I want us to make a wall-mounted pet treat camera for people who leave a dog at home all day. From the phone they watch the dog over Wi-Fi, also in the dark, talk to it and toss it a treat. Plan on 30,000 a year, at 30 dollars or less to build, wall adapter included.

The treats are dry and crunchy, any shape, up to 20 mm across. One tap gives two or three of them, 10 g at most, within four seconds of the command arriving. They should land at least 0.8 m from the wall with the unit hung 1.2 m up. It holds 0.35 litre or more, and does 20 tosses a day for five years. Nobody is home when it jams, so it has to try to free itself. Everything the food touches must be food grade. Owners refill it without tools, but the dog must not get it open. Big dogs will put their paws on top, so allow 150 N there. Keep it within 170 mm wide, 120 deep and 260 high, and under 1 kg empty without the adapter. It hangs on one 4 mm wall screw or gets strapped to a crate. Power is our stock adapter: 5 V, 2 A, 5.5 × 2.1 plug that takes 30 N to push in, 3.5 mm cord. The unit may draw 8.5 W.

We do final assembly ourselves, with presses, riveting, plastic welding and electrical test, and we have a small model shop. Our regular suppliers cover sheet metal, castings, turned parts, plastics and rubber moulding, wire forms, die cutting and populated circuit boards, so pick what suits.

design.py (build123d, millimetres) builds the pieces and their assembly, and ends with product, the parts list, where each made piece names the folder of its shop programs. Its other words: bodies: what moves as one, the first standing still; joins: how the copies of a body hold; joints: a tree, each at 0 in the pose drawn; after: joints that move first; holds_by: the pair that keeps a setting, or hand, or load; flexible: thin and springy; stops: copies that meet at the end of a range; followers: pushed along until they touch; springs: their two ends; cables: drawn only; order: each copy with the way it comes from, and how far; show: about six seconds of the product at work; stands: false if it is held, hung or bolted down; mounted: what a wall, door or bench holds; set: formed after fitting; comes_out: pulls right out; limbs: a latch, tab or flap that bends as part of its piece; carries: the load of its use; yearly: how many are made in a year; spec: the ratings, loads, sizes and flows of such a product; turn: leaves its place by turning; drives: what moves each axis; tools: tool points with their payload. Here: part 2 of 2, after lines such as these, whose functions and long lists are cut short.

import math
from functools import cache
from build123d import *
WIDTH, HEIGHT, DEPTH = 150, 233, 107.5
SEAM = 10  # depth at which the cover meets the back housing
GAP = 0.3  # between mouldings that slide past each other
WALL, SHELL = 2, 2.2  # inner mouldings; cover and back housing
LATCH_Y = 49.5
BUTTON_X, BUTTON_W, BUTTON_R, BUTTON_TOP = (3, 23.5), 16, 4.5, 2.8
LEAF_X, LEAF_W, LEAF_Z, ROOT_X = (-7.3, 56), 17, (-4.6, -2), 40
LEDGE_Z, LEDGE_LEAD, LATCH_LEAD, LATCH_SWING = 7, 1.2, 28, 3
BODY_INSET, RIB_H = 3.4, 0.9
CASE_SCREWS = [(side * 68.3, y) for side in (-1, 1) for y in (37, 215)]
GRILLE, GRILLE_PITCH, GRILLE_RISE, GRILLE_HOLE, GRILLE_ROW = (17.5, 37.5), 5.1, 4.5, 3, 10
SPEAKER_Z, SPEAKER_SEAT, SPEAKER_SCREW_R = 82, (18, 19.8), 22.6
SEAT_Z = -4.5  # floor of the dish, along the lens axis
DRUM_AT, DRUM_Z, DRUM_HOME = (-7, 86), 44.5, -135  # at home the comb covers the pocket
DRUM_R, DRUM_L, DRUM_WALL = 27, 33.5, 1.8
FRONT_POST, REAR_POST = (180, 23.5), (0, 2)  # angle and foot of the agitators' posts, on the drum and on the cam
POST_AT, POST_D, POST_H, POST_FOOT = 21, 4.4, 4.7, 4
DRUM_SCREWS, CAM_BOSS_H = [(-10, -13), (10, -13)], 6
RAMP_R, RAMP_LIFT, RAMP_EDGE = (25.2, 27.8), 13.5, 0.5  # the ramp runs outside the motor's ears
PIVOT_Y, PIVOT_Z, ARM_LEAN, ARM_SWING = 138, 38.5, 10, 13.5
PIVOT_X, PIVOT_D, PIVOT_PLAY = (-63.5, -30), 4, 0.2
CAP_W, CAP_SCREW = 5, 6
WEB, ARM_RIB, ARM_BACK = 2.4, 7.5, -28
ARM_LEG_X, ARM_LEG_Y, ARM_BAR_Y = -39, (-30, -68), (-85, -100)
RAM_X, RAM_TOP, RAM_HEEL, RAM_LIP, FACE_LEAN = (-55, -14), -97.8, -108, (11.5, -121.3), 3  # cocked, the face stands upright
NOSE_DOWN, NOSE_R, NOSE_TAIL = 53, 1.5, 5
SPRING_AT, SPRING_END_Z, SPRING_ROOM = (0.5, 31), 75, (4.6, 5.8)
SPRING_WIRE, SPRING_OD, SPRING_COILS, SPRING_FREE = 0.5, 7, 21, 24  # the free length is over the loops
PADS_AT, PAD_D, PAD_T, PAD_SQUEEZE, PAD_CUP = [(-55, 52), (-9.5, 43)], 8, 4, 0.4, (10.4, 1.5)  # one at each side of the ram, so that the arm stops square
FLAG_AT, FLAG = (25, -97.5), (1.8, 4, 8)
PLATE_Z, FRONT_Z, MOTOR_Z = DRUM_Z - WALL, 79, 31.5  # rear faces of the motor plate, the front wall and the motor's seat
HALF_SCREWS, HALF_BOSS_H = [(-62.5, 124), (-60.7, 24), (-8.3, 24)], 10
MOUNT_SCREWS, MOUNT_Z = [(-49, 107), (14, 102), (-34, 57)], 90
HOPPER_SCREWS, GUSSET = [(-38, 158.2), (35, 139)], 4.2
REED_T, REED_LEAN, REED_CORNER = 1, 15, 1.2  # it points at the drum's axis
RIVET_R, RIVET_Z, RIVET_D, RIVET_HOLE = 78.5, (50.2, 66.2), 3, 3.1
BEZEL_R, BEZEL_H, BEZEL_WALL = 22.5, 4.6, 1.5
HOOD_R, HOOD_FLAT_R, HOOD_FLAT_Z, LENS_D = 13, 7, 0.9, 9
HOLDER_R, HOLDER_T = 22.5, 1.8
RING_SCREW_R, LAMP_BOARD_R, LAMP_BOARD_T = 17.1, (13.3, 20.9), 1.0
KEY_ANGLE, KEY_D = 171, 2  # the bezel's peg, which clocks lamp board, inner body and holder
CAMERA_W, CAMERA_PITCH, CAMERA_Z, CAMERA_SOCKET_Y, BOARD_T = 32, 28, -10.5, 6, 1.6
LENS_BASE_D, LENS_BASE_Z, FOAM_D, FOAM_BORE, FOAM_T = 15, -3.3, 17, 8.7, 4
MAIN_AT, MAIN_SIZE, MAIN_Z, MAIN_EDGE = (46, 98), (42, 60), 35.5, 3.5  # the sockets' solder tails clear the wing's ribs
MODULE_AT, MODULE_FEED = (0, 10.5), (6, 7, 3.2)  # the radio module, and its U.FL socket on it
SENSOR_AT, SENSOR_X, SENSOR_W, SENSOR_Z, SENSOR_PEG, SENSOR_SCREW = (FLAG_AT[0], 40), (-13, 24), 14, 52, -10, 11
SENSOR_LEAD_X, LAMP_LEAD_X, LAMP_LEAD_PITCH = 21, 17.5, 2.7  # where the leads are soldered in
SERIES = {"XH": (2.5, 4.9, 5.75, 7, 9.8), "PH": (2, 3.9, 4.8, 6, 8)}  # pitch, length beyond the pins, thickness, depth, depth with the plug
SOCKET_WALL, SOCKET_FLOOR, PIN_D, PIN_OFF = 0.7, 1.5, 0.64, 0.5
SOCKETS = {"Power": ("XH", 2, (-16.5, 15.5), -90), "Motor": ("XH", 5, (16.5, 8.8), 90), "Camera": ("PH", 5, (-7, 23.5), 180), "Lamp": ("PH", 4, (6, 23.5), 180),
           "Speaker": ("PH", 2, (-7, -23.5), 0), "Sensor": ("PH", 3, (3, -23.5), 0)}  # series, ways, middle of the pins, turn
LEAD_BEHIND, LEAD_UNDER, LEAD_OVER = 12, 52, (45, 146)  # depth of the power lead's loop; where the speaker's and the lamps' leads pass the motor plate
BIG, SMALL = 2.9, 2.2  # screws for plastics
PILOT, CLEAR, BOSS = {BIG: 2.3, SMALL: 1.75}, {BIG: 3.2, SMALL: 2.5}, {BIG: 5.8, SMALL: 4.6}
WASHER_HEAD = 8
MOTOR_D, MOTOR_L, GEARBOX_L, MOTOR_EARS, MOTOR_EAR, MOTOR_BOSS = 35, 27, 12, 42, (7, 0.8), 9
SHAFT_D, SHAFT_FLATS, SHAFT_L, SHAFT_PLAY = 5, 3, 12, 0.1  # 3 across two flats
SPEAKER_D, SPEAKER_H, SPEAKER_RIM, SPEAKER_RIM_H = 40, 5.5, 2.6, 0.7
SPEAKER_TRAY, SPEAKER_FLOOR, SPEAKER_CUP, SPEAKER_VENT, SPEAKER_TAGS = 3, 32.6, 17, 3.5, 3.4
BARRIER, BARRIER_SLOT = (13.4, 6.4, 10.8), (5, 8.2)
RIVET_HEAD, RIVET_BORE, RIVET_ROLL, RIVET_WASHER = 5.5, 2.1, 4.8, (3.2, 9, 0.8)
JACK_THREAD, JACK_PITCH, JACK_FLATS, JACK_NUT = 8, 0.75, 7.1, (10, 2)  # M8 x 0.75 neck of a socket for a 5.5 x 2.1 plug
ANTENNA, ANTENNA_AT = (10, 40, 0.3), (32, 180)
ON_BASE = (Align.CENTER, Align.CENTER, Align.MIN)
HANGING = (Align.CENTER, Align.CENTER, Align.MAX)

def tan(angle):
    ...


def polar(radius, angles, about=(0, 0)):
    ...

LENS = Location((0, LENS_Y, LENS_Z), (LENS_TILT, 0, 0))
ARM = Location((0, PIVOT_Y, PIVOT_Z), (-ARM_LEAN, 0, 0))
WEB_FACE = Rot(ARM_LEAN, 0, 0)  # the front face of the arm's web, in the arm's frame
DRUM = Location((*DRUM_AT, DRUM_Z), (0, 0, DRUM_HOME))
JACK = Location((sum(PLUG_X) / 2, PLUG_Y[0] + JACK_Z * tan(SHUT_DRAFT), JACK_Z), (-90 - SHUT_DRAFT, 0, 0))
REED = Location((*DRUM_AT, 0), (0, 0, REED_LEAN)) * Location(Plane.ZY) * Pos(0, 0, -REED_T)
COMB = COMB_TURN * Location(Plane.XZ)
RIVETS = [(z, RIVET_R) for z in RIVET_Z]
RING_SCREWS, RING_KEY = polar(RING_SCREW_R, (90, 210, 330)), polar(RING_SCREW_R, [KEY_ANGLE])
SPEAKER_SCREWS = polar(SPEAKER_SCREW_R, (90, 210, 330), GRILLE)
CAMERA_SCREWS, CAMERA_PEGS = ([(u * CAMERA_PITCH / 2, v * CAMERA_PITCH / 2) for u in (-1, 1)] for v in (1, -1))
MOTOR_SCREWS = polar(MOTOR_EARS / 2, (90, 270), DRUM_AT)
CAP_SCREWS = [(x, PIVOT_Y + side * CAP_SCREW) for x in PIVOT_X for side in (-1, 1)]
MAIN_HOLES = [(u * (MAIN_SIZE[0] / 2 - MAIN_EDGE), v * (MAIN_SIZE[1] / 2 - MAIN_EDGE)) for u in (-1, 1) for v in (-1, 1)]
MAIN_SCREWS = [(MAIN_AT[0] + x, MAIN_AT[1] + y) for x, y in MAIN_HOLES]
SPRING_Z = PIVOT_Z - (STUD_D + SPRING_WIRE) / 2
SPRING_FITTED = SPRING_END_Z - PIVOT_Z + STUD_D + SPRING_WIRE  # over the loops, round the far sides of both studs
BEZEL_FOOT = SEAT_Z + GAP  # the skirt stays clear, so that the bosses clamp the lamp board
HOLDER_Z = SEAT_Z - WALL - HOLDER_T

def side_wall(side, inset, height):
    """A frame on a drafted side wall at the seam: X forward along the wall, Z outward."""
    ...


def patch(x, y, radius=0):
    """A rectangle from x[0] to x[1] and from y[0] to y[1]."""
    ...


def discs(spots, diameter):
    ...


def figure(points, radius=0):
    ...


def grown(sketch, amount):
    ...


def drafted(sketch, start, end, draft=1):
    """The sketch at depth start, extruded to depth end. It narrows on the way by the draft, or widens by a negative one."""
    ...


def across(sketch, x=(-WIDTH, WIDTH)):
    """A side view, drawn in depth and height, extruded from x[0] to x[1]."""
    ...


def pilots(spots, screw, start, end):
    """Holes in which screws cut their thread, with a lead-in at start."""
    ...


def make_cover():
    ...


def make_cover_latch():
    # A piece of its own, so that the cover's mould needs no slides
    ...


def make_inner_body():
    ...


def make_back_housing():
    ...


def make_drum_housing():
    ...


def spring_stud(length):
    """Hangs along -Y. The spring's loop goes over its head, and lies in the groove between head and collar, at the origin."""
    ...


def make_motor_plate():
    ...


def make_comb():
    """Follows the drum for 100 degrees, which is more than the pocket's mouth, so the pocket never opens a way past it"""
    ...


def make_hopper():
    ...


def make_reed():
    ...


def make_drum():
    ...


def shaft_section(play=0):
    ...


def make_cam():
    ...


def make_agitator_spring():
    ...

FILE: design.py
# Ejector


def arm_outline():
    """An L round the cam's cup: pivot bar, leg and foot."""
    left, right, end = PIVOT_X[0] + CAP_W / 2 + GAP, PIVOT_X[1] - CAP_W / 2 - GAP, FLAG_AT[0] + 2.5
    (hip, knee), (top, under) = ARM_LEG_Y, ARM_BAR_Y
    return figure([(left, PIVOT_D), (left, under + 6), (left + 4, under), (end, under), (end, under + 7), (SPRING_AT[0], top), (ARM_LEG_X + 15, top), (ARM_LEG_X, knee), (ARM_LEG_X, hip),
                   (right, -2 * PIVOT_D), (right, PIVOT_D)])


def web_layer(start, end):
    """All that lies between those depths behind the web's front face."""
    return drafted(patch((-WIDTH, WIDTH), (-HEIGHT, HEIGHT)), -start, -end, 0).moved(WEB_FACE)


def behind_arm():
    """Behind the web's front face, and under the ram's cheeks."""
    top, heel = ((y * tan(ARM_LEAN), y) for y in (HEIGHT, RAM_HEEL))
    return across(figure([top, heel, RAM_LIP, (2 * RAM_LIP[0], -HEIGHT), (-DEPTH, -HEIGHT), (-DEPTH, HEIGHT)]))


def ram(inset):
    """The hood whose face strikes the treats. Its top follows the swing, and so keeps the motor plate's window shut."""
    with BuildPart() as hood:
        add(drafted(grown(patch(RAM_X, (RAM_LIP[1] - 10, RAM_TOP), 2.5), -inset), ARM_BACK, RAM_LIP[0] + 2, 0.5))
        split(bisect_by=Plane(Location((0, RAM_LIP[1], RAM_LIP[0]), (-FACE_LEAN, 0, 0))).offset(-inset), keep=Keep.BOTTOM)
    return hood.part


@cache
def make_ejector_arm():
    left, right, (top, under) = PIVOT_X[0] + CAP_W, ARM_LEG_X - 1.5, ARM_BAR_Y
    braces = [(PIVOT_X[1] - CAP_W, 1), (left, -14), (right, -32), (left, -50), (right, -68), (left, -86), (ARM_LEG_X, under + 1.5), (ARM_LEG_X + 18, top - 1.5), (SPRING_AT[0], under + 1.5)]
    with BuildPart() as pockets:
        add(drafted(grown(arm_outline(), -WALL), ARM_BACK, 1, 0.6))
        add(web_layer(WEB, 2 * ARM_RIB), mode=Mode.INTERSECT)
        for start, end in zip(braces, braces[1:]):
            with BuildSketch(mode=Mode.PRIVATE) as brace:
                SlotArc(Edge.make_line(start, end), 2)
            add(drafted(brace.sketch, 1, ARM_BACK, 0.6), mode=Mode.SUBTRACT)
    with BuildPart() as hood:
        add(ram(0))
        add(behind_arm(), mode=Mode.SUBTRACT)
    with BuildPart() as nose:  # round along the ramp's run, so that it bears on the ramp's whole width
        with BuildSketch(Plane.ZY.offset(-ARM_LEG_X + 1)):
            with Locations((0, -NOSE_DOWN)):
                Circle(NOSE_R)
                Polygon((0, NOSE_R), (-NOSE_TAIL, 0.3), (-NOSE_TAIL, -1), (0, -NOSE_R), align=None)
        extrude(amount=ARM_LEG_X - 1 - DRUM_AT[0] + RAMP_R[0] - 0.6)
    with BuildPart() as arm:
        add([drafted(outline, 1, ARM_BACK, 0.6) for outline in (arm_outline(), patch(RAM_X, (RAM_HEEL, top - 5)))])
        add(web_layer(0, ARM_RIB), mode=Mode.INTERSECT)
        add(hood.part)
        add([pockets.part, ram(WALL)], mode=Mode.SUBTRACT)
        add([nose.part.moved(WEB_FACE), spring_stud(8).moved(WEB_FACE * Pos(SPRING_AT[0], SPRING_AT[1] - PIVOT_Y))])
        for x, side in zip(PIVOT_X, (1, -1)):
            with BuildPart() as pivot:
                with Locations((x + side, 0, 0)):
                    Cylinder(PIVOT_D / 2, CAP_W + 3, rotation=(0, 90, 0))
                chamfer(pivot.edges().filter_by(GeomType.CIRCLE), 0.4)
        root = FLAG_AT[1] * tan(ARM_LEAN)
        add(drafted(patch((FLAG_AT[0] - FLAG[0] / 2, FLAG_AT[0] + FLAG[0] / 2), (FLAG_AT[1] - FLAG[1] / 2, FLAG_AT[1] + FLAG[1] / 2)), root - 1, root + FLAG[2]))
    return arm.part


@cache
def make_pivot_cap():
    seat = (PIVOT_D + PIVOT_PLAY) / 2
    with BuildPart() as cap:
        with BuildSketch():
            SlotCenterToCenter(2 * CAP_SCREW, CAP_W, rotation=90)
        extrude(amount=WALL)
        with BuildPart():
            Cylinder(seat + 1.6, CAP_W + 1, rotation=(0, 90, 0))
            add(drafted(patch((-CAP_W / 2, CAP_W / 2), (-CAP_SCREW, CAP_SCREW)), WALL, 2 * seat), mode=Mode.INTERSECT)
        Cylinder(seat, 2 * CAP_W, rotation=(0, 90, 0), mode=Mode.SUBTRACT)
        with Locations((0, -CAP_SCREW, WALL), (0, CAP_SCREW, WALL)):
            Hole(CLEAR[SMALL] / 2 - 0.05)
    return cap.part


@cache
def make_ejector_spring():
    with BuildPart() as spring:
        with BuildSketch():
            Circle(SPRING_OD / 2)
            Circle(SPRING_OD / 2 - SPRING_WIRE, mode=Mode.SUBTRACT)
        extrude(amount=SPRING_FITTED)
    return spring.part


@cache
def make_stop_pad():
    with BuildPart() as pad:
        Cylinder(PAD_D / 2, PAD_T, align=ON_BASE)
    return pad.part


# Camera


def bezel_form(inset):
    with BuildPart() as form:
        with BuildSketch(Plane.XZ):
            with BuildLine():
                crown = (HOOD_R + 3, BEZEL_H - inset)
                Polyline(crown, (0, BEZEL_H - inset), (0, BEZEL_FOOT), (BEZEL_R - inset + 0.1, BEZEL_FOOT), (BEZEL_R - inset, 0))
                TangentArc(crown, (BEZEL_R - inset, 0), tangent=(1, 0))
            make_face()
        revolve(axis=Axis.Z)
    return form.part


@cache
def make_bezel():
    foot = SEAT_Z + LAMP_BOARD_T
    with BuildPart() as bezel:
        add(bezel_form(0))
        add(bezel_form(BEZEL_WALL), mode=Mode.SUBTRACT)
        add(drafted(discs(RING_SCREWS, BOSS[SMALL] - 0.2), foot, BEZEL_H - BEZEL_WALL + 0.1, -0.5))
        add([drafted(discs(RING_KEY, KEY_D + 0.8), foot, BEZEL_H - BEZEL_WALL + 0.1, -0.5), drafted(discs(RING_KEY, KEY_D), foot, HOLDER_Z + 0.4, 0.5)])
        add(drafted(discs(RING_KEY, KEY_D - 0.1), HOLDER_Z + 0.4, HOLDER_Z, 45))
        add([pilots(RING_SCREWS, SMALL, foot, BEZEL_H - 2.2), drafted(discs([(0, 0)], 2 * HOOD_R + 0.1), 0, BEZEL_H, 0)], mode=Mode.SUBTRACT)
    return bezel.part


@cache
def make_camera_holder():
    seat, bore, under = SEAT_Z - WALL, LENS_D / 2 + 0.2, HOOD_FLAT_Z - BEZEL_WALL
    with BuildPart() as holder:
        with BuildSketch(Plane.XZ):  # flange, tube and the conical hood, which keeps the lamps' light from the lens
            Polygon((HOOD_R - 1.5, HOLDER_Z), (HOLDER_R, HOLDER_Z), (HOLDER_R, seat), (HOOD_R + 0.1, seat), (HOOD_R - 0.1, BEZEL_H - 0.3), (HOOD_R - 0.4, BEZEL_H), (HOOD_R - 1, BEZEL_H),
                    (HOOD_FLAT_R, HOOD_FLAT_Z), (bore, HOOD_FLAT_Z), (bore, under), (HOOD_FLAT_R + 0.6, under), (HOOD_R - 1.7, BEZEL_H - 2.5), align=None)
        revolve(axis=Axis.Z)
        add([drafted(discs(CAMERA_SCREWS, BOSS[SMALL]), HOLDER_Z, CAMERA_Z), drafted(discs(CAMERA_PEGS, BOSS[SMALL] - 1), HOLDER_Z, CAMERA_Z)])
        add(drafted(discs(CAMERA_PEGS, SMALL), CAMERA_Z, CAMERA_Z - BOARD_T, 5))
        add([pilots(CAMERA_SCREWS, SMALL, CAMERA_Z, seat), drafted(discs(RING_SCREWS, CLEAR[SMALL]), HOLDER_Z, seat, 0)], mode=Mode.SUBTRACT)
        add(drafted(discs(RING_KEY, KEY_D + 0.2), HOLDER_Z, seat, 0), mode=Mode.SUBTRACT)
        add(drafted(patch((HOOD_R + 1, HOLDER_R + 2), (-5, 5), 1), HOLDER_Z, seat, 0), mode=Mode.SUBTRACT)  # for the lamp board's lead
    return holder.part


@cache
def make_lens_collar():
    with BuildPart() as collar:
        with BuildSketch():
            Circle(FOAM_D / 2)
            Circle(FOAM_BORE / 2, mode=Mode.SUBTRACT)
        extrude(amount=FOAM_T)
    return collar.part


# Boards


@cache
def make_main_board():
    with BuildPart() as board:
        with BuildSketch():
            RectangleRounded(*MAIN_SIZE, 2)
            add(discs(MAIN_HOLES, CLEAR[BIG]), mode=Mode.SUBTRACT)
        extrude(amount=BOARD_T)
    return board.part


@cache
def make_lamp_board():
    with BuildPart() as board:
        with BuildSketch():
            Circle(LAMP_BOARD_R[1])
            Circle(LAMP_BOARD_R[0], mode=Mode.SUBTRACT)
            add([discs(RING_SCREWS, CLEAR[SMALL]), discs(RING_KEY, KEY_D + 0.2)], mode=Mode.SUBTRACT)
        extrude(amount=LAMP_BOARD_T)
    return board.part


@cache
def make_sensor_board():
    with BuildPart() as board:
        with BuildSketch():
            add(patch(SENSOR_X, (-SENSOR_W / 2, SENSOR_W / 2), 1.5))
            add([discs([(SENSOR_PEG, 0)], 2.2), discs([(SENSOR_SCREW, 0)], CLEAR[SMALL])], mode=Mode.SUBTRACT)
        extrude(amount=BOARD_T)
    return board.part


# Bought parts


@cache
def make_motor():
    with BuildPart() as motor:
        Cylinder(MOTOR_D / 2, GEARBOX_L, align=HANGING)
        Cylinder(MOTOR_D / 2 - 0.3, MOTOR_L, align=HANGING)
        fillet(motor.edges().group_by(Axis.Z)[0], 1)
        with BuildSketch():
            SlotCenterToCenter(MOTOR_EARS, MOTOR_EAR[0], rotation=90)
            add(discs(polar(MOTOR_EARS / 2, (90, 270)), CLEAR[BIG]), mode=Mode.SUBTRACT)
        extrude(amount=-MOTOR_EAR[1])
        Cylinder(MOTOR_BOSS / 2, 1.5, align=ON_BASE)
        with Locations(Rot(0, 0, 45) * Pos(MOTOR_D / 2, 0, 1 - MOTOR_L)):  # the leads' cover
            Box(7, 12, 8, align=ON_BASE)
        Cylinder(SHAFT_D / 2 + 0.05, 2 * GEARBOX_L - 4, mode=Mode.SUBTRACT)
    return motor.part


@cache
def make_motor_shaft():
    with BuildPart() as shaft:
        add([drafted(discs([(0, 0)], SHAFT_D), 2.5 - GEARBOX_L, 2.5, 0), drafted(shaft_section(), 2.5, SHAFT_L, 0)])
        chamfer(shaft.edges().group_by(Axis.Z)[-1], 0.4)
    return shaft.part


@cache
def make_camera_board():
    with BuildPart() as camera:
        with BuildSketch():
            RectangleRounded(CAMERA_W, CAMERA_W, 1.5)
            with GridLocations(CAMERA_PITCH, CAMERA_PITCH, 2, 2):
                Circle(1.2, mode=Mode.SUBTRACT)
        extrude(amount=-BOARD_T)
        with Locations((-2, 2, -BOARD_T)):  # H.264 encoder
            Box(9, 9, 1, align=HANGING)
        with Locations((12.5, CAMERA_SOCKET_Y, -BOARD_T)):  # socket
            Box(5, 9, 3, align=HANGING)
    return camera.part


@cache
def make_camera_lens():
    top = HOOD_FLAT_Z - CAMERA_Z
    with BuildPart() as lens:
        Cylinder(LENS_BASE_D / 2, LENS_BASE_Z - CAMERA_Z, align=ON_BASE)
        Cylinder(LENS_D / 2, top, align=ON_BASE)
        chamfer(lens.edges().group_by(Axis.Z)[-1], 0.4)
        with Locations((0, 0, top)):
            CounterSinkHole(1.5, 2.6, 1.5, 120)
    return lens.part


@cache
def make_camera_glass():
    with BuildPart() as glass:
        Cylinder(1.5, 1.2, align=ON_BASE)
        fillet(glass.edges().group_by(Axis.Z)[-1], 0.6)
    return glass.part


@cache
def make_speaker_basket():
    a, b, g = SPEAKER_D / 2 - SPEAKER_RIM - 0.8, SPEAKER_FLOOR / 2, -SPEAKER_RIM_H
    with BuildPart() as basket:
        with BuildSketch(Plane.XZ):  # 0.5 mm sheet, pressed to a tray with a flat rim
            add(figure([(0, -SPEAKER_TRAY), (b, -SPEAKER_TRAY), (a, g), (SPEAKER_D / 2, g), (SPEAKER_D / 2, g - 0.5), (a + 0.5, g - 0.5), (b + 0.4, -SPEAKER_TRAY - 0.5), (0, -SPEAKER_TRAY - 0.5)]))
        revolve(axis=Axis.Z)
        with PolarLocations((SPEAKER_CUP + SPEAKER_FLOOR) / 4, 6):
            Cylinder(SPEAKER_VENT / 2, 100, mode=Mode.SUBTRACT)
        with Locations((0, 0, -SPEAKER_H)):
            Cylinder(SPEAKER_CUP / 2, SPEAKER_H - SPEAKER_TRAY, align=ON_BASE)  # the magnet in its cup
        fillet(basket.edges().group_by(Axis.Z)[0], 0.5)
    return basket.part


@cache
def make_speaker_cone():
    a, g, c = SPEAKER_D / 2 - SPEAKER_RIM, -SPEAKER_RIM_H, SPEAKER_CUP * 0.36
    roll, low = 0.07 * SPEAKER_D, -SPEAKER_TRAY + 0.6
    with BuildPart() as cone:
        with BuildSketch(Plane.XZ):  # rim, roll, cone and dome
            with BuildLine():
                for up in (0, 0.25):
                    Line((a - 0.02, g + up), (a - 0.8, g + up))
                    ThreePointArc((a - 0.8, g + up), (a - 0.8 - roll / 2, g + up + 0.1 * roll), (a - 0.8 - roll, g + up))
                    Line((a - 0.8 - roll, g + up), (c, low + up))
                    ThreePointArc((c, low + up), (c / 2, low + up + 0.19 * c), (0, low + up + 0.25 * c))
                Line((a - 0.02, g), (a - 0.02, g + 0.25))
                Line((0, low + 0.25 * c), (0, low + 0.25 * c + 0.25))
            make_face()
        revolve(axis=Axis.Z)
    return cone.part


@cache
def make_speaker_gasket():
    with BuildPart() as gasket:
        Cylinder(SPEAKER_D / 2, SPEAKER_RIM_H, align=HANGING)
        Cylinder(SPEAKER_D / 2 - SPEAKER_RIM, SPEAKER_RIM_H, align=HANGING, mode=Mode.SUBTRACT)
    return gasket.part


@cache
def make_speaker_terminals():
    wide, middle = (SPEAKER_FLOOR - SPEAKER_CUP) / 2 - 0.6, -(SPEAKER_FLOOR + SPEAKER_CUP) / 4
    with BuildPart() as terminals:
        with Locations((0, middle, -SPEAKER_TRAY - 0.5)):
            Box(SPEAKER_CUP * 0.38, wide, 0.6, align=HANGING)
        with Locations((0, middle, -SPEAKER_TRAY - 1.1)), GridLocations(SPEAKER_TAGS, 0, 2, 1):
            Cylinder(1.4, 0.2, align=HANGING)  # solder
    return terminals.part


@cache
def make_light_barrier():
    with BuildPart() as barrier:
        Box(*BARRIER, align=HANGING)
        with Locations((0, 0, -BARRIER[2])):
            Box(BARRIER_SLOT[0], BARRIER[1], BARRIER_SLOT[1], align=ON_BASE, mode=Mode.SUBTRACT)
    return barrier.part


@cache
def make_power_jack():
    with BuildPart() as jack:
        Cylinder(5, 2, align=ON_BASE)
        with BuildSketch():
            Circle(JACK_THREAD / 2)
            Rectangle(JACK_FLATS, 2 * JACK_THREAD, mode=Mode.INTERSECT)
        extrude(amount=-8)
        Cylinder(3.25, 13, align=HANGING)
        with Locations((0, 0, 2)):
            Cylinder(2.85, 10, align=HANGING, mode=Mode.SUBTRACT)
        Cylinder(1, 8, align=HANGING)
    return jack.part


@cache
def make_jack_nut():
    with BuildPart() as nut:
        with BuildSketch():
            RegularPolygon(JACK_NUT[0] / 2, 6, major_radius=False)
            Circle(JACK_THREAD / 2, mode=Mode.SUBTRACT)
        extrude(amount=JACK_NUT[1])
    return nut.part


@cache
def make_antenna():
    with BuildPart() as antenna:
        Box(*ANTENNA, align=HANGING)
    return antenna.part


def connector_pins(series, ways):
    return [((k - (ways - 1) / 2) * SERIES[series][0], PIN_OFF) for k in range(ways)]


@cache
def make_socket(series, ways):
    pitch, beyond, thick, deep, _ = SERIES[series]
    row = (ways - 1) * pitch
    with BuildPart() as socket:
        Box(row + beyond, thick, deep, align=ON_BASE)
        with Locations((0, 0, SOCKET_FLOOR)):
            Box(row + beyond - 2 * SOCKET_WALL, thick - 2 * SOCKET_WALL, deep, align=ON_BASE, mode=Mode.SUBTRACT)
        chamfer(socket.faces().sort_by(Axis.Z)[-1].inner_wires()[0].edges(), 0.3)
        with Locations((0, thick / 2, SOCKET_FLOOR + 1)):  # keyway
            Box(row + 0.8, 2 * SOCKET_WALL + 0.2, deep, align=ON_BASE, mode=Mode.SUBTRACT)
        with Locations(*connector_pins(series, ways)):
            Cylinder(PIN_D / 2, deep - 1, align=ON_BASE)
    return socket.part


@cache
def make_plug(series, ways):
    pitch, beyond, thick, deep, mated = SERIES[series]
    row, slack = (ways - 1) * pitch, 2 * SOCKET_WALL + 0.2
    with BuildPart() as plug:
        with Locations((0, 0, SOCKET_FLOOR)):
            Box(row + beyond - slack, thick - slack, mated - SOCKET_FLOOR, align=ON_BASE)
        chamfer(plug.edges().group_by(Axis.Z)[0], 0.3)
        with Locations((0, 0, mated)):  # flange for the fingernails
            Box(row + beyond, thick - slack, 0.9, align=HANGING)
        with Locations((0, thick / 2 - SOCKET_WALL, mated)):  # key
            Box(row + 0.5, 1, mated - SOCKET_FLOOR - 1.5, align=HANGING)
        with Locations(*connector_pins(series, ways)):  # the contacts grip the pins
            Cylinder(PIN_D / 2 - 0.015, deep - 0.5, align=ON_BASE, mode=Mode.SUBTRACT)
    return plug.part


@cache
def make_rivet():
    """Semi-tubular, as it is once its end is rolled over."""
    grip = WALL + REED_T + RIVET_WASHER[2]
    with BuildPart() as rivet:
        with BuildSketch(Plane.XZ):
            with BuildLine():
                Polyline((RIVET_HEAD / 2, 0.2), (RIVET_HEAD / 2, 0), (RIVET_D / 2, 0), (RIVET_D / 2, -grip), (RIVET_ROLL / 2, -grip))
                ThreePointArc((RIVET_ROLL / 2, -grip), ((RIVET_ROLL + RIVET_BORE) / 4, -grip - 0.6), (RIVET_BORE / 2, -grip))
                Polyline((RIVET_BORE / 2, -grip), (0, 0.4 - grip), (0, 0.9))
                TangentArc((0, 0.9), (RIVET_HEAD / 2, 0.2), tangent=(1, 0))
            make_face()
        revolve(axis=Axis.Z)
    return rivet.part


@cache
def make_rivet_washer():
    bore, outside, thick = RIVET_WASHER
    with BuildPart() as washer:
        Cylinder(outside / 2, thick, align=ON_BASE)
        Hole(bore / 2)
    return washer.part


@cache
def make_screw(diameter, length, washer=0):
    """Pan head with a cross recess; washer is the diameter of a pressed-on flange."""
    head, high, lift = 1.9 * diameter, 0.83 * diameter, 0.5 if washer else 0
    with BuildPart() as screw:
        Cylinder(head / 2, high + lift, align=ON_BASE)
        fillet(screw.edges().group_by(Axis.Z)[-1], 0.45 * high)
        if washer:
            Cylinder(washer / 2, lift, align=ON_BASE)
        Cylinder(diameter / 2, length - 0.8 * diameter, align=HANGING)
        with Locations((0, 0, -length)):
            Cone(0.1 * diameter, diameter / 2, 0.8 * diameter, align=ON_BASE)
        with Locations((0, 0, high + lift)), PolarLocations(0, 2, angular_range=180):
            Box(diameter, 0.22 * diameter, 0.5 * high, align=HANGING, mode=Mode.SUBTRACT)
    return screw.part


# Places

UPRIGHT = Location(Plane.XZ)  # turns the pieces' depth toward -y
REARWARD = Rot(0, 180, 0)
DRUM_PLACE, LENS_PLACE, ARM_PLACE = UPRIGHT * DRUM, UPRIGHT * LENS, UPRIGHT * ARM
MOTOR_PLACE = UPRIGHT * Pos(*DRUM_AT, MOTOR_Z)
SPEAKER_PLACE = UPRIGHT * Pos(*GRILLE, SPEAKER_Z) * Rot(0, 0, 90)
MAIN_PLACE = UPRIGHT * Pos(*MAIN_AT, MAIN_Z) * REARWARD
SENSOR_PLACE = UPRIGHT * Pos(*SENSOR_AT, SENSOR_Z)
LATCH_PLACES = [UPRIGHT * side_wall(side, SHELL, LATCH_Y) for side in (-1, 1)]
POST_PLACES = [DRUM_PLACE * Rot(0, 0, angle) * Pos(POST_AT, 0, foot) for angle, foot in (FRONT_POST, REAR_POST)]


def socket_place(name):
    """A frame on the socket's floor, Z out of its mouth."""
    series, _, at, turn = SOCKETS[name]
    lie = Pos(0, -PIN_OFF) if series == "XH" else Pos(0, -0.25, SERIES[series][2] / 2) * Rot(90, 0, 0)
    return MAIN_PLACE * Pos(*at, BOARD_T) * Rot(0, 0, turn) * lie


def from_front(spots, depth, frame=UPRIGHT):
    return [frame * Pos(x, y, depth) for x, y in spots]


def from_rear(spots, depth, frame=UPRIGHT):
    return [frame * Pos(x, y, depth) * REARWARD for x, y in spots]


if __name__ == "__main__":
    assembly = Compound(children=[
        UPRIGHT * make_back_housing(),  # Back housing-1
        UPRIGHT * make_inner_body(),  # Inner body-1
        UPRIGHT * make_cover(),  # Cover-1
        *[place * make_cover_latch() for place in LATCH_PLACES],  # Cover latch
        UPRIGHT * make_drum_housing(),  # Drum housing-1
        UPRIGHT * make_motor_plate(),  # Motor plate-1
        UPRIGHT * make_hopper(),  # Hopper-1
        UPRIGHT * REED * make_reed(),  # Reed-1
        *[place * make_rivet() for place in from_rear(RIVETS, 0, UPRIGHT * REED)],  # Reed rivet
        *[place * make_rivet_washer() for place in from_front(RIVETS, REED_T + WALL, UPRIGHT * REED)],  # Rivet washer
        MOTOR_PLACE * make_motor(),  # Geared stepper-1
        MOTOR_PLACE * Rot(0, 0, DRUM_HOME) * make_motor_shaft(),  # Stepper shaft-1
        DRUM_PLACE * make_cam(),  # Cam-1
        DRUM_PLACE * make_drum(),  # Drum-1
        *[place * make_agitator_spring() for place in POST_PLACES],  # Agitator spring
        UPRIGHT * COMB * make_comb(),  # Comb-1
        ARM_PLACE * make_ejector_arm(),  # Ejector arm-1
        *[place * make_pivot_cap() for place in from_rear([(x, PIVOT_Y) for x in PIVOT_X], PIVOT_Z)],  # Pivot cap
        UPRIGHT * Pos(*SPRING_AT, SPRING_Z) * make_ejector_spring(),  # Ejector spring-1
        *[place * make_stop_pad() for place in from_front(PADS_AT, PLATE_Z - PAD_T)],  # Stop pad
        LENS_PLACE * make_bezel(),  # Bezel-1
        LENS_PLACE * Pos(0, 0, SEAT_Z) * make_lamp_board(),  # Lamp board-1
        LENS_PLACE * make_camera_holder(),  # Camera holder-1
        LENS_PLACE * Pos(0, 0, (LENS_BASE_Z + HOOD_FLAT_Z - BEZEL_WALL - FOAM_T) / 2) * make_lens_collar(),  # Lens collar-1
        LENS_PLACE * Pos(0, 0, CAMERA_Z) * make_camera_board(),  # Camera board-1
        LENS_PLACE * Pos(0, 0, CAMERA_Z) * make_camera_lens(),  # Camera lens-1
        LENS_PLACE * Pos(0, 0, HOOD_FLAT_Z - 1.5) * make_camera_glass(),  # Camera glass-1
        MAIN_PLACE * make_main_board(),  # Main board-1
        socket_place("Power") * make_socket(*SOCKETS["Power"][:2]),  # Power socket-1
        socket_place("Power") * make_plug(*SOCKETS["Power"][:2]),  # Power plug-1
        socket_place("Motor") * make_socket(*SOCKETS["Motor"][:2]),  # Motor socket-1
        socket_place("Motor") * make_plug(*SOCKETS["Motor"][:2]),  # Motor plug-1
        socket_place("Camera") * make_socket(*SOCKETS["Camera"][:2]),  # Camera socket-1
        socket_place("Camera") * make_plug(*SOCKETS["Camera"][:2]),  # Camera plug-1
        socket_place("Lamp") * make_socket(*SOCKETS["Lamp"][:2]),  # Lamp socket-1
        socket_place("Lamp") * make_plug(*SOCKETS["Lamp"][:2]),  # Lamp plug-1
        socket_place("Speaker") * make_socket(*SOCKETS["Speaker"][:2]),  # Speaker socket-1
        socket_place("Speaker") * make_plug(*SOCKETS["Speaker"][:2]),  # Speaker plug-1
        socket_place("Sensor") * make_socket(*SOCKETS["Sensor"][:2]),  # Sensor socket-1
        socket_place("Sensor") * make_plug(*SOCKETS["Sensor"][:2]),  # Sensor plug-1
        SENSOR_PLACE * make_sensor_board(),  # Sensor board-1
        SENSOR_PLACE * make_light_barrier(),  # Light barrier-1
        SPEAKER_PLACE * make_speaker_basket(),  # Speaker basket-1
        SPEAKER_PLACE * make_speaker_cone(),  # Speaker cone-1
        SPEAKER_PLACE * make_speaker_gasket(),  # Speaker gasket-1
        SPEAKER_PLACE * make_speaker_terminals(),  # Speaker terminals-1
        UPRIGHT * JACK * make_power_jack(),  # Power jack-1
        UPRIGHT * JACK * Pos(0, 0, -SHELL - JACK_NUT[1]) * make_jack_nut(),  # Jack nut-1
        UPRIGHT * side_wall(1, BODY_INSET + WALL, ANTENNA_AT[1]) * Pos(ANTENNA_AT[0], 0) * make_antenna(),  # Antenna-1
        *[place * make_screw(BIG, 9.5) for place in from_front(CASE_SCREWS, SEAM + WALL)],  # Case screw
        *[place * make_screw(BIG, 9.5) for place in from_front(MOUNT_SCREWS, MOUNT_Z + WALL)],  # Mount screw
        *[place * make_screw(BIG, 9.5) for place in from_rear(HALF_SCREWS, PLATE_Z)],  # Chassis screw
        *[place * make_screw(BIG, 13) for place in from_rear(HOPPER_SCREWS, PLATE_Z - WALL)],  # Hopper screw
        *[place * make_screw(BIG, 9.5) for place in from_rear(MAIN_SCREWS, MAIN_Z - BOARD_T)],  # Board screw
        *[place * make_screw(BIG, 9.5) for place in from_rear(MOTOR_SCREWS, MOTOR_Z - MOTOR_EAR[1])],  # Motor screw
        *[place * make_screw(SMALL, 6.5) for place in from_rear(CAP_SCREWS, PIVOT_Z - WALL)],  # Cap screw
        *[place * make_screw(SMALL, 6.5) for place in from_front(DRUM_SCREWS, CAM_BOSS_H + DRUM_WALL, DRUM_PLACE)],  # Drum screw
        *[place * make_screw(SMALL, 6.5) for place in from_rear(CAMERA_SCREWS, CAMERA_Z - BOARD_T, LENS_PLACE)],  # Camera screw
        SENSOR_PLACE * Pos(SENSOR_SCREW, 0, BOARD_T) * make_screw(SMALL, 6.5),  # Sensor screw-1
        *[place * make_screw(SMALL, 9.5) for place in from_rear(RING_SCREWS, HOLDER_Z, LENS_PLACE)],  # Bezel screw
        *[place * Pos(0, 0, POST_H) * make_screw(SMALL, 6.5, WASHER_HEAD) for place in POST_PLACES],  # Agitator screw
        *[place * make_screw(SMALL, 6.5, WASHER_HEAD) for place in from_rear(SPEAKER_SCREWS, SPEAKER_Z - SPEAKER_RIM_H - 0.5)],  # Speaker screw
    ])


# Product


def spot(frame, x=0, y=0, z=0):
    return list((frame * Pos(x, y, z)).position)


def way(frame, x=0, y=0, z=1):
    return list((frame * Pos(x, y, z)).position - frame.position)


def copies(name, count):
    return [f"{name}-{k + 1}" for k in range(count)]


def put(names, direction, travel):
    return {"put": names, "from": direction, "travel": travel}


def plug_in(name):
    return put([f"{name} plug-1"], way(socket_place(name)), 12)


def bent(corners, radius):
    """Points and directions of a run that goes straight from corner to corner and bends round each."""
    points = [(UPRIGHT * Pos(*corner)).position for corner in corners]
    runs = [(end - start).normalized() for start, end in zip(points, points[1:])]
    through = [(points[0], runs[0])]
    for corner, before, after in zip(points[1:], runs, runs[1:]):
        back = radius * tan(before.get_angle(after) / 2)
        through += [(corner - before * back, before), (corner + after * back, after)]
    return through + [(points[-1], runs[-1])]


def carried(row, through):
    """A direction across the run, carried along it without a twist."""
    rows = [row]
    for (_, before), (_, after) in zip(through, through[1:]):
        rows.append(rows[-1] - (before + after) * (rows[-1].dot(after) / (1 + before.dot(after))))
    return rows


def wire(diameter, colour, through):
    return {"d": diameter, "finish": f"{colour} plastic", "through": [["frame", list(point), list(run)] for point, run in through]}


def plug_lead(name, diameter, colours, row, corners, radius):
    """Wires that start side by side, row apart, and twist on their longest straight to meet the plug's contacts, pin 1 first."""
    through = bent(corners, radius)
    rows = carried(Vector(way(UPRIGHT, *row)), through)
    at_plug = carried(Vector(way(socket_place(name), SERIES[SOCKETS[name][0]][0], 0, 0)), through[::-1])[::-1]
    twist = max(range(1, len(through), 2), key=lambda k: (through[k][0] - through[k - 1][0]).length)
    rows[twist:] = at_plug[twist:]
    return [wire(diameter, colour, [(point + apart * (k - (len(colours) - 1) / 2), run) for (point, run), apart in zip(through, rows)]) for k, colour in enumerate(colours)]


def into_plug(name, straight):
    """The last two corners of a lead."""
    mated = SERIES[SOCKETS[name][0]][-1]
    return [spot(UPRIGHT.inverse() * socket_place(name), z=mated + out) for out in (straight, 0)]


def power_lead():
    """From the jack, in a loop that lets the back housing be laid aside."""
    last = into_plug("Power", 13)
    loop = [(42, 98, LEAD_BEHIND), (42, 78, LEAD_BEHIND), (last[0][0], 78, LEAD_BEHIND)]
    return plug_lead("Power", 1.4, ["red", "black"], (3.2, 0, 0), [spot(JACK, z=-13), spot(JACK, z=-22), *loop, *last], 8.5)


def motor_lead():
    """Behind the cam's cup."""
    cover = Location((*DRUM_AT, MOTOR_Z + 5 - MOTOR_L), (0, 0, 45))
    corners = [spot(cover, MOTOR_D / 2 + 3.5), spot(cover, MOTOR_D / 2 + 12), *into_plug("Motor", 15.5)]
    return plug_lead("Motor", 1.1, ["red", "orange", "yellow", "#e890b0", "blue"], way(cover, 0, 1.5, 0), corners, 8)

def camera_lead():
    """Round the hopper and over the motor plate."""
    first, last = spot(LENS, CAMERA_W / 2 - 1, CAMERA_SOCKET_Y, CAMERA_Z - BOARD_T - 1.5), into_plug("Camera", 20)
    return plug_lead("Camera", 0.8, ["red", "green", "white", "black", "black"], way(LENS, 0, 1.25, 0), [first, (last[0][0], *first[1:]), *last], 8)


def lamp_lead():
    """Under the hopper's flare and over the motor plate."""
    first, turn = (spot(LENS, LAMP_LEAD_X, 0, z) for z in (SEAT_Z, CAMERA_Z - 0.8))
    last = into_plug("Lamp", 6)
    corners = [first, turn, (*LEAD_OVER, turn[2]), (*LEAD_OVER, last[0][2]), *last]
    return plug_lead("Lamp", 0.8, ["red", "white", "yellow", "black"], way(LENS, 0, LAMP_LEAD_PITCH, 0), corners, 6)


def speaker_lead():
    """Under the motor plate."""
    terminals = UPRIGHT.inverse() * SPEAKER_PLACE * Pos(0, -(SPEAKER_FLOOR + SPEAKER_CUP) / 4, -SPEAKER_TRAY - 1.3)
    last = into_plug("Speaker", 12)
    corners = [spot(terminals), spot(terminals, z=-7), (last[0][0], LEAD_UNDER, SPEAKER_Z - 12), *last]
    return plug_lead("Speaker", 1, ["red", "black"], way(terminals, SPEAKER_TAGS, 0, 0), corners, 5.5)


def sensor_lead():
    pads, last = Pos(SENSOR_AT[0] + SENSOR_LEAD_X, SENSOR_AT[1], SENSOR_Z + BOARD_T), into_plug("Sensor", 8)
    corners = [spot(pads), spot(pads, z=7), spot(pads, 10, 0, 7), spot(pads, 10, 0, last[0][2] - SENSOR_Z - BOARD_T), *last]
    return plug_lead("Sensor", 0.8, ["red", "yellow", "black"], (0, -3.6, 0), corners, 4.8)


def antenna_lead():
    foil = side_wall(1, BODY_INSET + WALL + 0.85, ANTENNA_AT[1]) * Pos(ANTENNA_AT[0], ANTENNA[1] / 2 - 3)
    feed = UPRIGHT.inverse() * MAIN_PLACE * Pos(*MODULE_AT, BOARD_T) * Pos(*MODULE_FEED)
    return wire(1.1, "grey", bent([spot(foil), spot(foil, y=12), spot(foil, -17, 27, -4), spot(feed, z=7), spot(feed)], 5.5))


FRONT, REAR, UP, DOWN = [0, -1, 0], [0, 1, 0], [0, 0, 1], [0, 0, -1]
LENS_REAR, REED_FRONT, REED_BACK = way(LENS_PLACE, z=-1), way(UPRIGHT * REED, z=-1), way(UPRIGHT * REED)
BLACK, WHITE = "#161618 plastic", "#e9e8e0 plastic"
STEPPER = {"bought": "geared stepper motor 35 mm, permanent magnet, unipolar, 5 V 0.5 A a phase, gearbox 1:15, 0.2 N m", "material": "steel"}
CAMERA = {"bought": "camera module 720p with H.264 encoder, 2 Mbit/s over USB full speed, 5 V 0.7 W, board 32 x 32"}
SPEAKER = {"bought": "small loudspeaker 40 x 5.5, 8 ohm, 1 W"}
WASHER_SCREW = {"bought": "washer-head screw for plastics 2.2 x 6.5, head 8", "material": "stainless steel 304", "finish": "stainless steel",
                "threads": [{"male": True, "d": SMALL, "pitch": -1, "from": [0, 0, 0], "to": [0, 0, -6.5]}]}
SPEAKER_PARTS = ["Speaker basket-1", "Speaker cone-1", "Speaker gasket-1", "Speaker terminals-1"]
CAMERA_PARTS = ["Camera board-1", "Camera lens-1", "Camera glass-1"]

product = {
    "name": "Wall-mounted pet treat camera",
    "yearly": 30000,
    "pieces": {  # all that the treats touch is of food grade
        "Cover": {"folder": "cover", "material": "ABS", "finish": WHITE},
        "Cover latch": {"folder": "cover_latch", "material": "ABS", "finish": WHITE},
        "Inner body": {"folder": "inner_body", "material": "ABS", "finish": BLACK},
        "Back housing": {"folder": "back_housing", "material": "ABS", "finish": BLACK},
        "Drum housing": {"folder": "drum_housing", "material": "ABS", "finish": BLACK},
        "Motor plate": {"folder": "motor_plate", "material": "ABS", "finish": BLACK},
        "Comb": {"folder": "comb", "material": "acetal (POM)", "finish": "white plastic"},
        "Hopper": {"folder": "hopper", "material": "PP", "finish": "#cfd3d0 plastic"},
        "Reed": {"folder": "reed", "material": "PET", "finish": "clear", "flexible": True},
        "Drum": {"folder": "drum", "material": "acetal (POM)", "finish": "white plastic"},
        "Cam": {"folder": "cam", "material": "acetal (POM)", "finish": "white plastic"},
        "Agitator spring": {"folder": "agitator_spring", "material": "stainless spring steel 301", "finish": "stainless steel", "flexible": True},
        "Ejector arm": {"folder": "ejector_arm", "material": "PA6-GF30", "finish": BLACK},
        "Pivot cap": {"folder": "pivot_cap", "material": "acetal (POM)", "finish": "white plastic"},
        "Ejector spring": {"folder": "ejector_spring", "material": "stainless steel 304", "finish": "stainless steel"},
        "Stop pad": {"folder": "stop_pad", "material": "silicone", "finish": "grey rubber"},
        "Bezel": {"folder": "bezel", "material": "PC", "finish": "#09080a clear"},  # dyed black; it passes infrared and red light
        "Camera holder": {"folder": "camera_holder", "material": "ABS", "finish": BLACK},
        "Lens collar": {"folder": "lens_collar", "material": "foam", "finish": "black rubber"},
        "Main board": {"folder": "main_board", "material": "FR4", "finish": "green"},
        "Lamp board": {"folder": "lamp_board", "material": "FR4", "finish": "black"},
        "Sensor board": {"folder": "sensor_board", "material": "FR4", "finish": "green"},
        "Geared stepper": {**STEPPER, "finish": "zinc steel", "grams": 92},
        "Stepper shaft": {**STEPPER, "finish": "steel", "grams": 3},
        "Camera board": {**CAMERA, "material": "FR4", "finish": "green", "grams": 4},
        "Camera lens": {**CAMERA, "material": "PC", "finish": "#1c1d20 plastic", "grams": 2},
        "Camera glass": {**CAMERA, "material": "glass", "finish": "#10141f plastic", "grams": 0.02},
        "Speaker basket": {**SPEAKER, "material": "zinc steel", "finish": "zinc steel", "grams": 10.3},
        "Speaker cone": {**SPEAKER, "material": "paper or polyester film", "finish": "black", "grams": 0.32, "flexible": True},
        "Speaker gasket": {**SPEAKER, "material": "grey board", "finish": "grey", "grams": 0.18},
        "Speaker terminals": {**SPEAKER, "material": "epoxy board with solder pads", "finish": "green", "grams": 0.07},
        "Light barrier": {"bought": "slotted light barrier ITR9608", "material": "PC", "finish": "black plastic", "grams": 0.7},
        "Power jack": {"bought": "DC barrel socket, panel 5.5 x 2.1, M8 x 0.75 with two flats, 12 V 3 A", "material": "brass", "finish": "nickel", "grams": 2.5,
                       "threads": [{"male": True, "d": JACK_THREAD, "pitch": JACK_PITCH, "from": [0, 0, 0], "to": [0, 0, -8]}]},
        "Jack nut": {"bought": "thin panel nut M8x0.75, hexagon 10, 2 thick, brass", "material": "brass", "finish": "nickel", "grams": 0.69,
                     "threads": [{"male": False, "d": JACK_THREAD, "pitch": JACK_PITCH, "from": [0, 0, 0], "to": [0, 0, JACK_NUT[1]]}]},
        "Antenna": {"bought": "self-adhesive foil antenna 2.4 GHz, 40 x 10, with U.FL lead", "material": "PET", "finish": "black", "grams": 0.6},
        **{f"{name} {part}": {"bought": f"JST {series} {kind}, {ways} ways", "material": "PA6", "finish": "#efeadc plastic", "grams": round(0.1 * ways, 1)}
           for name, (series, ways, _, _) in SOCKETS.items() for part, kind in (("socket", "board socket"), ("plug", "plug with crimp contacts"))},
        "Reed rivet": {"bought": "semi-tubular rivet 3 x 6, oval head, stainless, grips 4.2", "material": "stainless steel 304", "finish": "stainless steel", "grams": 0.38, "set": True},
        "Rivet washer": {"bought": "large washer ISO7093 M3, 9 x 0.8, stainless", "material": "stainless steel 304", "finish": "stainless steel", "grams": 0.35},
        **{name: {"bought": "TAPPING 2.9x9.5"} for name in ("Case screw", "Mount screw", "Chassis screw", "Board screw", "Motor screw")},
        "Hopper screw": {"bought": "TAPPING 2.9x13"},
        **{name: {"bought": "TAPPING 2.2x6.5"} for name in ("Cap screw", "Camera screw", "Sensor screw")},
        "Drum screw": {"bought": "TAPPING 2.2x6.5", "finish": "stainless steel"},
        "Bezel screw": {"bought": "TAPPING 2.2x9.5", "finish": "blackened steel"},
        "Agitator screw": WASHER_SCREW,
        "Speaker screw": WASHER_SCREW,
    },
    "bodies": {  # the cam slips onto the shaft's two flats, and is held between its shoulder and the drum's thrust collar
        "frame": ["Back housing-1"],
        "drum": ["Drum-1", "Cam-1", "Stepper shaft-1", *copies("Agitator spring", 2), *copies("Agitator screw", 2), *copies("Drum screw", 2)],
        "arm": ["Ejector arm-1"],
        "cover": ["Cover-1", *copies("Cover latch", 2)],
    },
    "joins": [
        ["Cover latch-1", "Cover-1", "weld"], ["Cover latch-2", "Cover-1", "weld"],
        *[[pad, "Motor plate-1", "press"] for pad in copies("Stop pad", 2)],
        *[[rivet, washer, "stake"] for rivet, washer in zip(copies("Reed rivet", 2), copies("Rivet washer", 2))],
        ["Light barrier-1", "Sensor board-1", "solder"], ["Antenna-1", "Inner body-1", "glue"], ["Camera glass-1", "Camera lens-1", "glue"],
        *[[f"{name} socket-1", "Main board-1", "solder"] for name in SOCKETS], *[[f"{name} plug-1", f"{name} socket-1", "press"] for name in SOCKETS],
    ],
    "joints": [
        {"name": "drum", "type": "hinge", "on": "frame", "moves": "drum", "at": spot(DRUM_PLACE), "axis": FRONT},
        {"name": "ejector", "type": "hinge", "on": "frame", "moves": "arm", "at": spot(ARM_PLACE, sum(PIVOT_X) / 2), "axis": [1, 0, 0], "range": [0, ARM_SWING]},
        {"name": "cover", "type": "slide", "on": "frame", "moves": "cover", "at": spot(UPRIGHT, 0, HEIGHT / 2, SEAM), "axis": FRONT, "range": [0, 110], "comes_out": True,
         "after": {"left latch": LATCH_SWING, "right latch": LATCH_SWING}, "holds_by": ["Cover latch-1", "Back housing-1"]},
    ],
    "limbs": [{"name": name, "of": copy, "box": [[LEAF_X[0] - 1, -LEAF_W, LEAF_Z[0] - 1], [ROOT_X - 5, LEAF_W, BUTTON_TOP + 2]],
               "at": spot(place, ROOT_X - 5, 0, sum(LEAF_Z) / 2), "axis": way(place, y=-1, z=0), "range": [0, LATCH_SWING]}
              for name, copy, place in zip(("left latch", "right latch"), copies("Cover latch", 2), LATCH_PLACES)],
    "stops": [*[{"joint": "ejector", "at": 0, "between": ["Ejector arm-1", pad]} for pad in copies("Stop pad", 2)],
              {"joint": "cover", "at": 0, "between": ["Cover-1", "Back housing-1"]}],
    # With its initial tension the spring pulls 1.9 N at rest and 4.1 N cocked, and gives 0.07 J. It presses the nose on the dry ramp with 8.3 N.
    "followers": [{"joint": "ejector", "between": ["Ejector arm-1", "Cam-1"], "toward": -1}],
    "springs": [{"copy": "Ejector spring-1", "from": ["arm", spot(UPRIGHT, *SPRING_AT, SPRING_Z)], "to": ["frame", spot(UPRIGHT, *SPRING_AT, SPRING_Z + SPRING_FITTED)]}],
    # Cocking asks 0.1 N m at a friction of 0.3, and stirring about as much; the peak is the stepper's torque at slow steps.
    # On a jam the drum backs up 30 to 180 degrees, but never past home, where the cam's step would meet the nose.
    "drives": [{"joint": "drum", "by": ["Geared stepper-1", "Stepper shaft-1"], "rated": 0.2, "peak": 0.3, "speed": 120, "brake": False}],
    "tools": [{"on": "Ejector arm-1", "at": spot(ARM_PLACE, sum(RAM_X) / 2, RAM_LIP[1] + 6, RAM_LIP[0]), "payload_kg": 0.01}],
    # Rails: 5 V 2 A from the wall adapter, through the jack, the power lead (XH 2) and a 2 A polyfuse; 3.3 V 0.5 A from an AMS1117 on the main board.
    # Stepper, 5 V, 2 x 0.5 A: four AO3400A with freewheel diodes, over a shunt; motor lead, XH 5. The shunt or a missed home signal reports a jam.
    # Camera, 5 V 0.14 A: it encodes by itself, and the ESP32-S3 (N8R8, 8 MB of PSRAM) only passes its 2 Mbit/s from USB to Wi-Fi; camera lead, PH 5.
    # Infrared lamps, 5 V 0.09 A, by an AO3400A, and the status lamp, by a port pin: lamp lead, PH 4.
    # Speaker, 8 ohm 1 W: PAM8302A on 5 V; speaker lead, PH 2.
    # Light barrier, 3.3 V 0.02 A: a port pin; sensor lead, PH 3. It sees the arm fall, 11 degrees before the drum's home.
    # Antenna: coaxial lead to the module's U.FL socket. There is no brake, encoder, fan or stop button: the adapter's plug isolates.
    # The U.FL plug, and the dab of adhesive that relieves each soldered end, are not drawn
    "cables": [*power_lead(), *motor_lead(), *camera_lead(), *lamp_lead(), *speaker_lead(), *sensor_lead(), antenna_lead()],
    "order": [
        put(["Bezel-1"], UP, 0),  # it lies face down, and the next three are stacked on its peg
        put(["Lamp board-1"], LENS_REAR, 12),
        put(["Inner body-1"], LENS_REAR, 40),
        put(["Camera holder-1"], LENS_REAR, 30),
        put(copies("Bezel screw", 3), LENS_REAR, 20),
        put(["Lens collar-1"], LENS_REAR, 20),
        put(CAMERA_PARTS, LENS_REAR, 25),
        put(copies("Camera screw", 2), LENS_REAR, 15),
        put(SPEAKER_PARTS, REAR, 90),
        put(copies("Speaker screw", 3), REAR, 90),
        put(["Antenna-1"], [-1, 0, 0], 20),
        {"group": "mechanism", "steps": [
            put(["Motor plate-1"], UP, 0),
            put(["Geared stepper-1", "Stepper shaft-1"], REAR, 25),
            put(copies("Motor screw", 2), REAR, 35),
            {"group": "rotor", "steps": [
                put(["Cam-1"], UP, 0),
                put(["Agitator spring-2"], FRONT, 15),
                put(["Agitator screw-2"], FRONT, 15),
                put(["Drum-1"], FRONT, 15),
                put(["Agitator spring-1"], FRONT, 25),
                put(["Agitator screw-1"], FRONT, 25),
                put(copies("Drum screw", 2), FRONT, 45)]},
            put(["@rotor"], FRONT, 25),
            put(["Comb-1"], FRONT, 50),
            put(["Drum housing-1"], FRONT, 55),
            put(copies("Chassis screw", 3), REAR, 45),
            put(copies("Stop pad", 2), REAR, 20),
            {"group": "sensor", "steps": [put(["Sensor board-1"], UP, 0), put(["Light barrier-1"], REAR, 10)]},
            put(["@sensor"], FRONT, 45),
            put(["Sensor screw-1"], FRONT, 45),
            {"group": "feed", "steps": [put(["Hopper-1"], UP, 0), put(["Reed-1"], REED_FRONT, 10), put(copies("Reed rivet", 2), REED_FRONT, 15), put(copies("Rivet washer", 2), REED_BACK, 20)]},
            {"put": ["@feed"], "path": [[0, 0.5, 5], [0, 60, 0]]},
            put(copies("Hopper screw", 2), REAR, 40),
            {**put(["Ejector arm-1"], REAR, 50), "turn": {"at": spot(ARM_PLACE), "axis": [1, 0, 0], "angle": 20}},
            put(copies("Pivot cap", 2), REAR, 20),
            put(copies("Cap screw", 4), REAR, 20),
            put(["Ejector spring-1"], DOWN, 30),  # stretched, its loops go over the heads of both studs
            {"group": "controller", "steps": [put(["Main board-1"], UP, 0), put([f"{name} socket-1" for name in SOCKETS], REAR, 15)]},
            put(["@controller"], REAR, 30),
            put(copies("Board screw", 4), REAR, 30),
            plug_in("Motor"),
            plug_in("Sensor")]},
        put(["@mechanism"], REAR, 95),
        put(copies("Mount screw", 3), FRONT, 25),
        *[plug_in(name) for name in ("Camera", "Lamp", "Speaker")],
        {"group": "back", "steps": [
            put(["Back housing-1"], UP, 0),
            {"group": "jack", "steps": [put(["Power jack-1"], UP, 0), put(["Jack nut-1"], way(UPRIGHT * JACK, z=-1), 14)]},
            put(["@jack"], way(UPRIGHT * JACK, y=-1, z=0), 25)]},  # the notch keys the jack, and a 10 mm spanner tightens the nut there
        plug_in("Power"),
        put(["@back"], REAR, 30),
        put(copies("Case screw", 4), FRONT, 100),
        {"group": "lid", "steps": [put(["Cover-1"], UP, 0), put(["Cover latch-1"], [1, 0, 0], 20), put(["Cover latch-2"], [-1, 0, 0], 20)]},
        put(["@lid"], FRONT, 110),
    ],
    "show": [
        {"light": True, "seconds": 0.3},
        {"move": {"drum": 360}, "seconds": 3, "steady": True},
        {"move": {"left latch": LATCH_SWING, "right latch": LATCH_SWING}, "seconds": 0.3},
        {"move": {"cover": 110}, "seconds": 1},
        {"move": {"cover": 0}, "seconds": 1},
        {"move": {"left latch": 0, "right latch": 0}, "seconds": 0.2},
    ],
    "carries": [{"on": ["Hopper-1"], "newtons": 2.5}],  # 0.4 litre of treats
    "stands": False,
    "mounted": ["Back housing-1"],
    "spec": {"size": [WIDTH, DEPTH, HEIGHT], "grams": 850, "volts": 5, "watts": 8.5,
             "work": [{"drive": "drum", "by": "motor", "out": "ejector", "travel": 12.5, "rated": 200}],
             "loads": [{"joint": "drum", "newton_metres": 0.3},  # a jam
                       {"on": "Stop pad-1", "newtons": 80, "way": FRONT}, {"on": "Stop pad-2", "newtons": 50, "way": FRONT},  # a shot without treats
                       {"on": "Power jack-1", "newtons": 30, "way": way(UPRIGHT * JACK, z=-1)},  # the plug going in
                       {"on": "Inner body-1", "newtons": 150, "way": [0, 0, -1], "at": spot(UPRIGHT, 0, HEIGHT - 6, 60)}]},  # a dog's paws on top
}
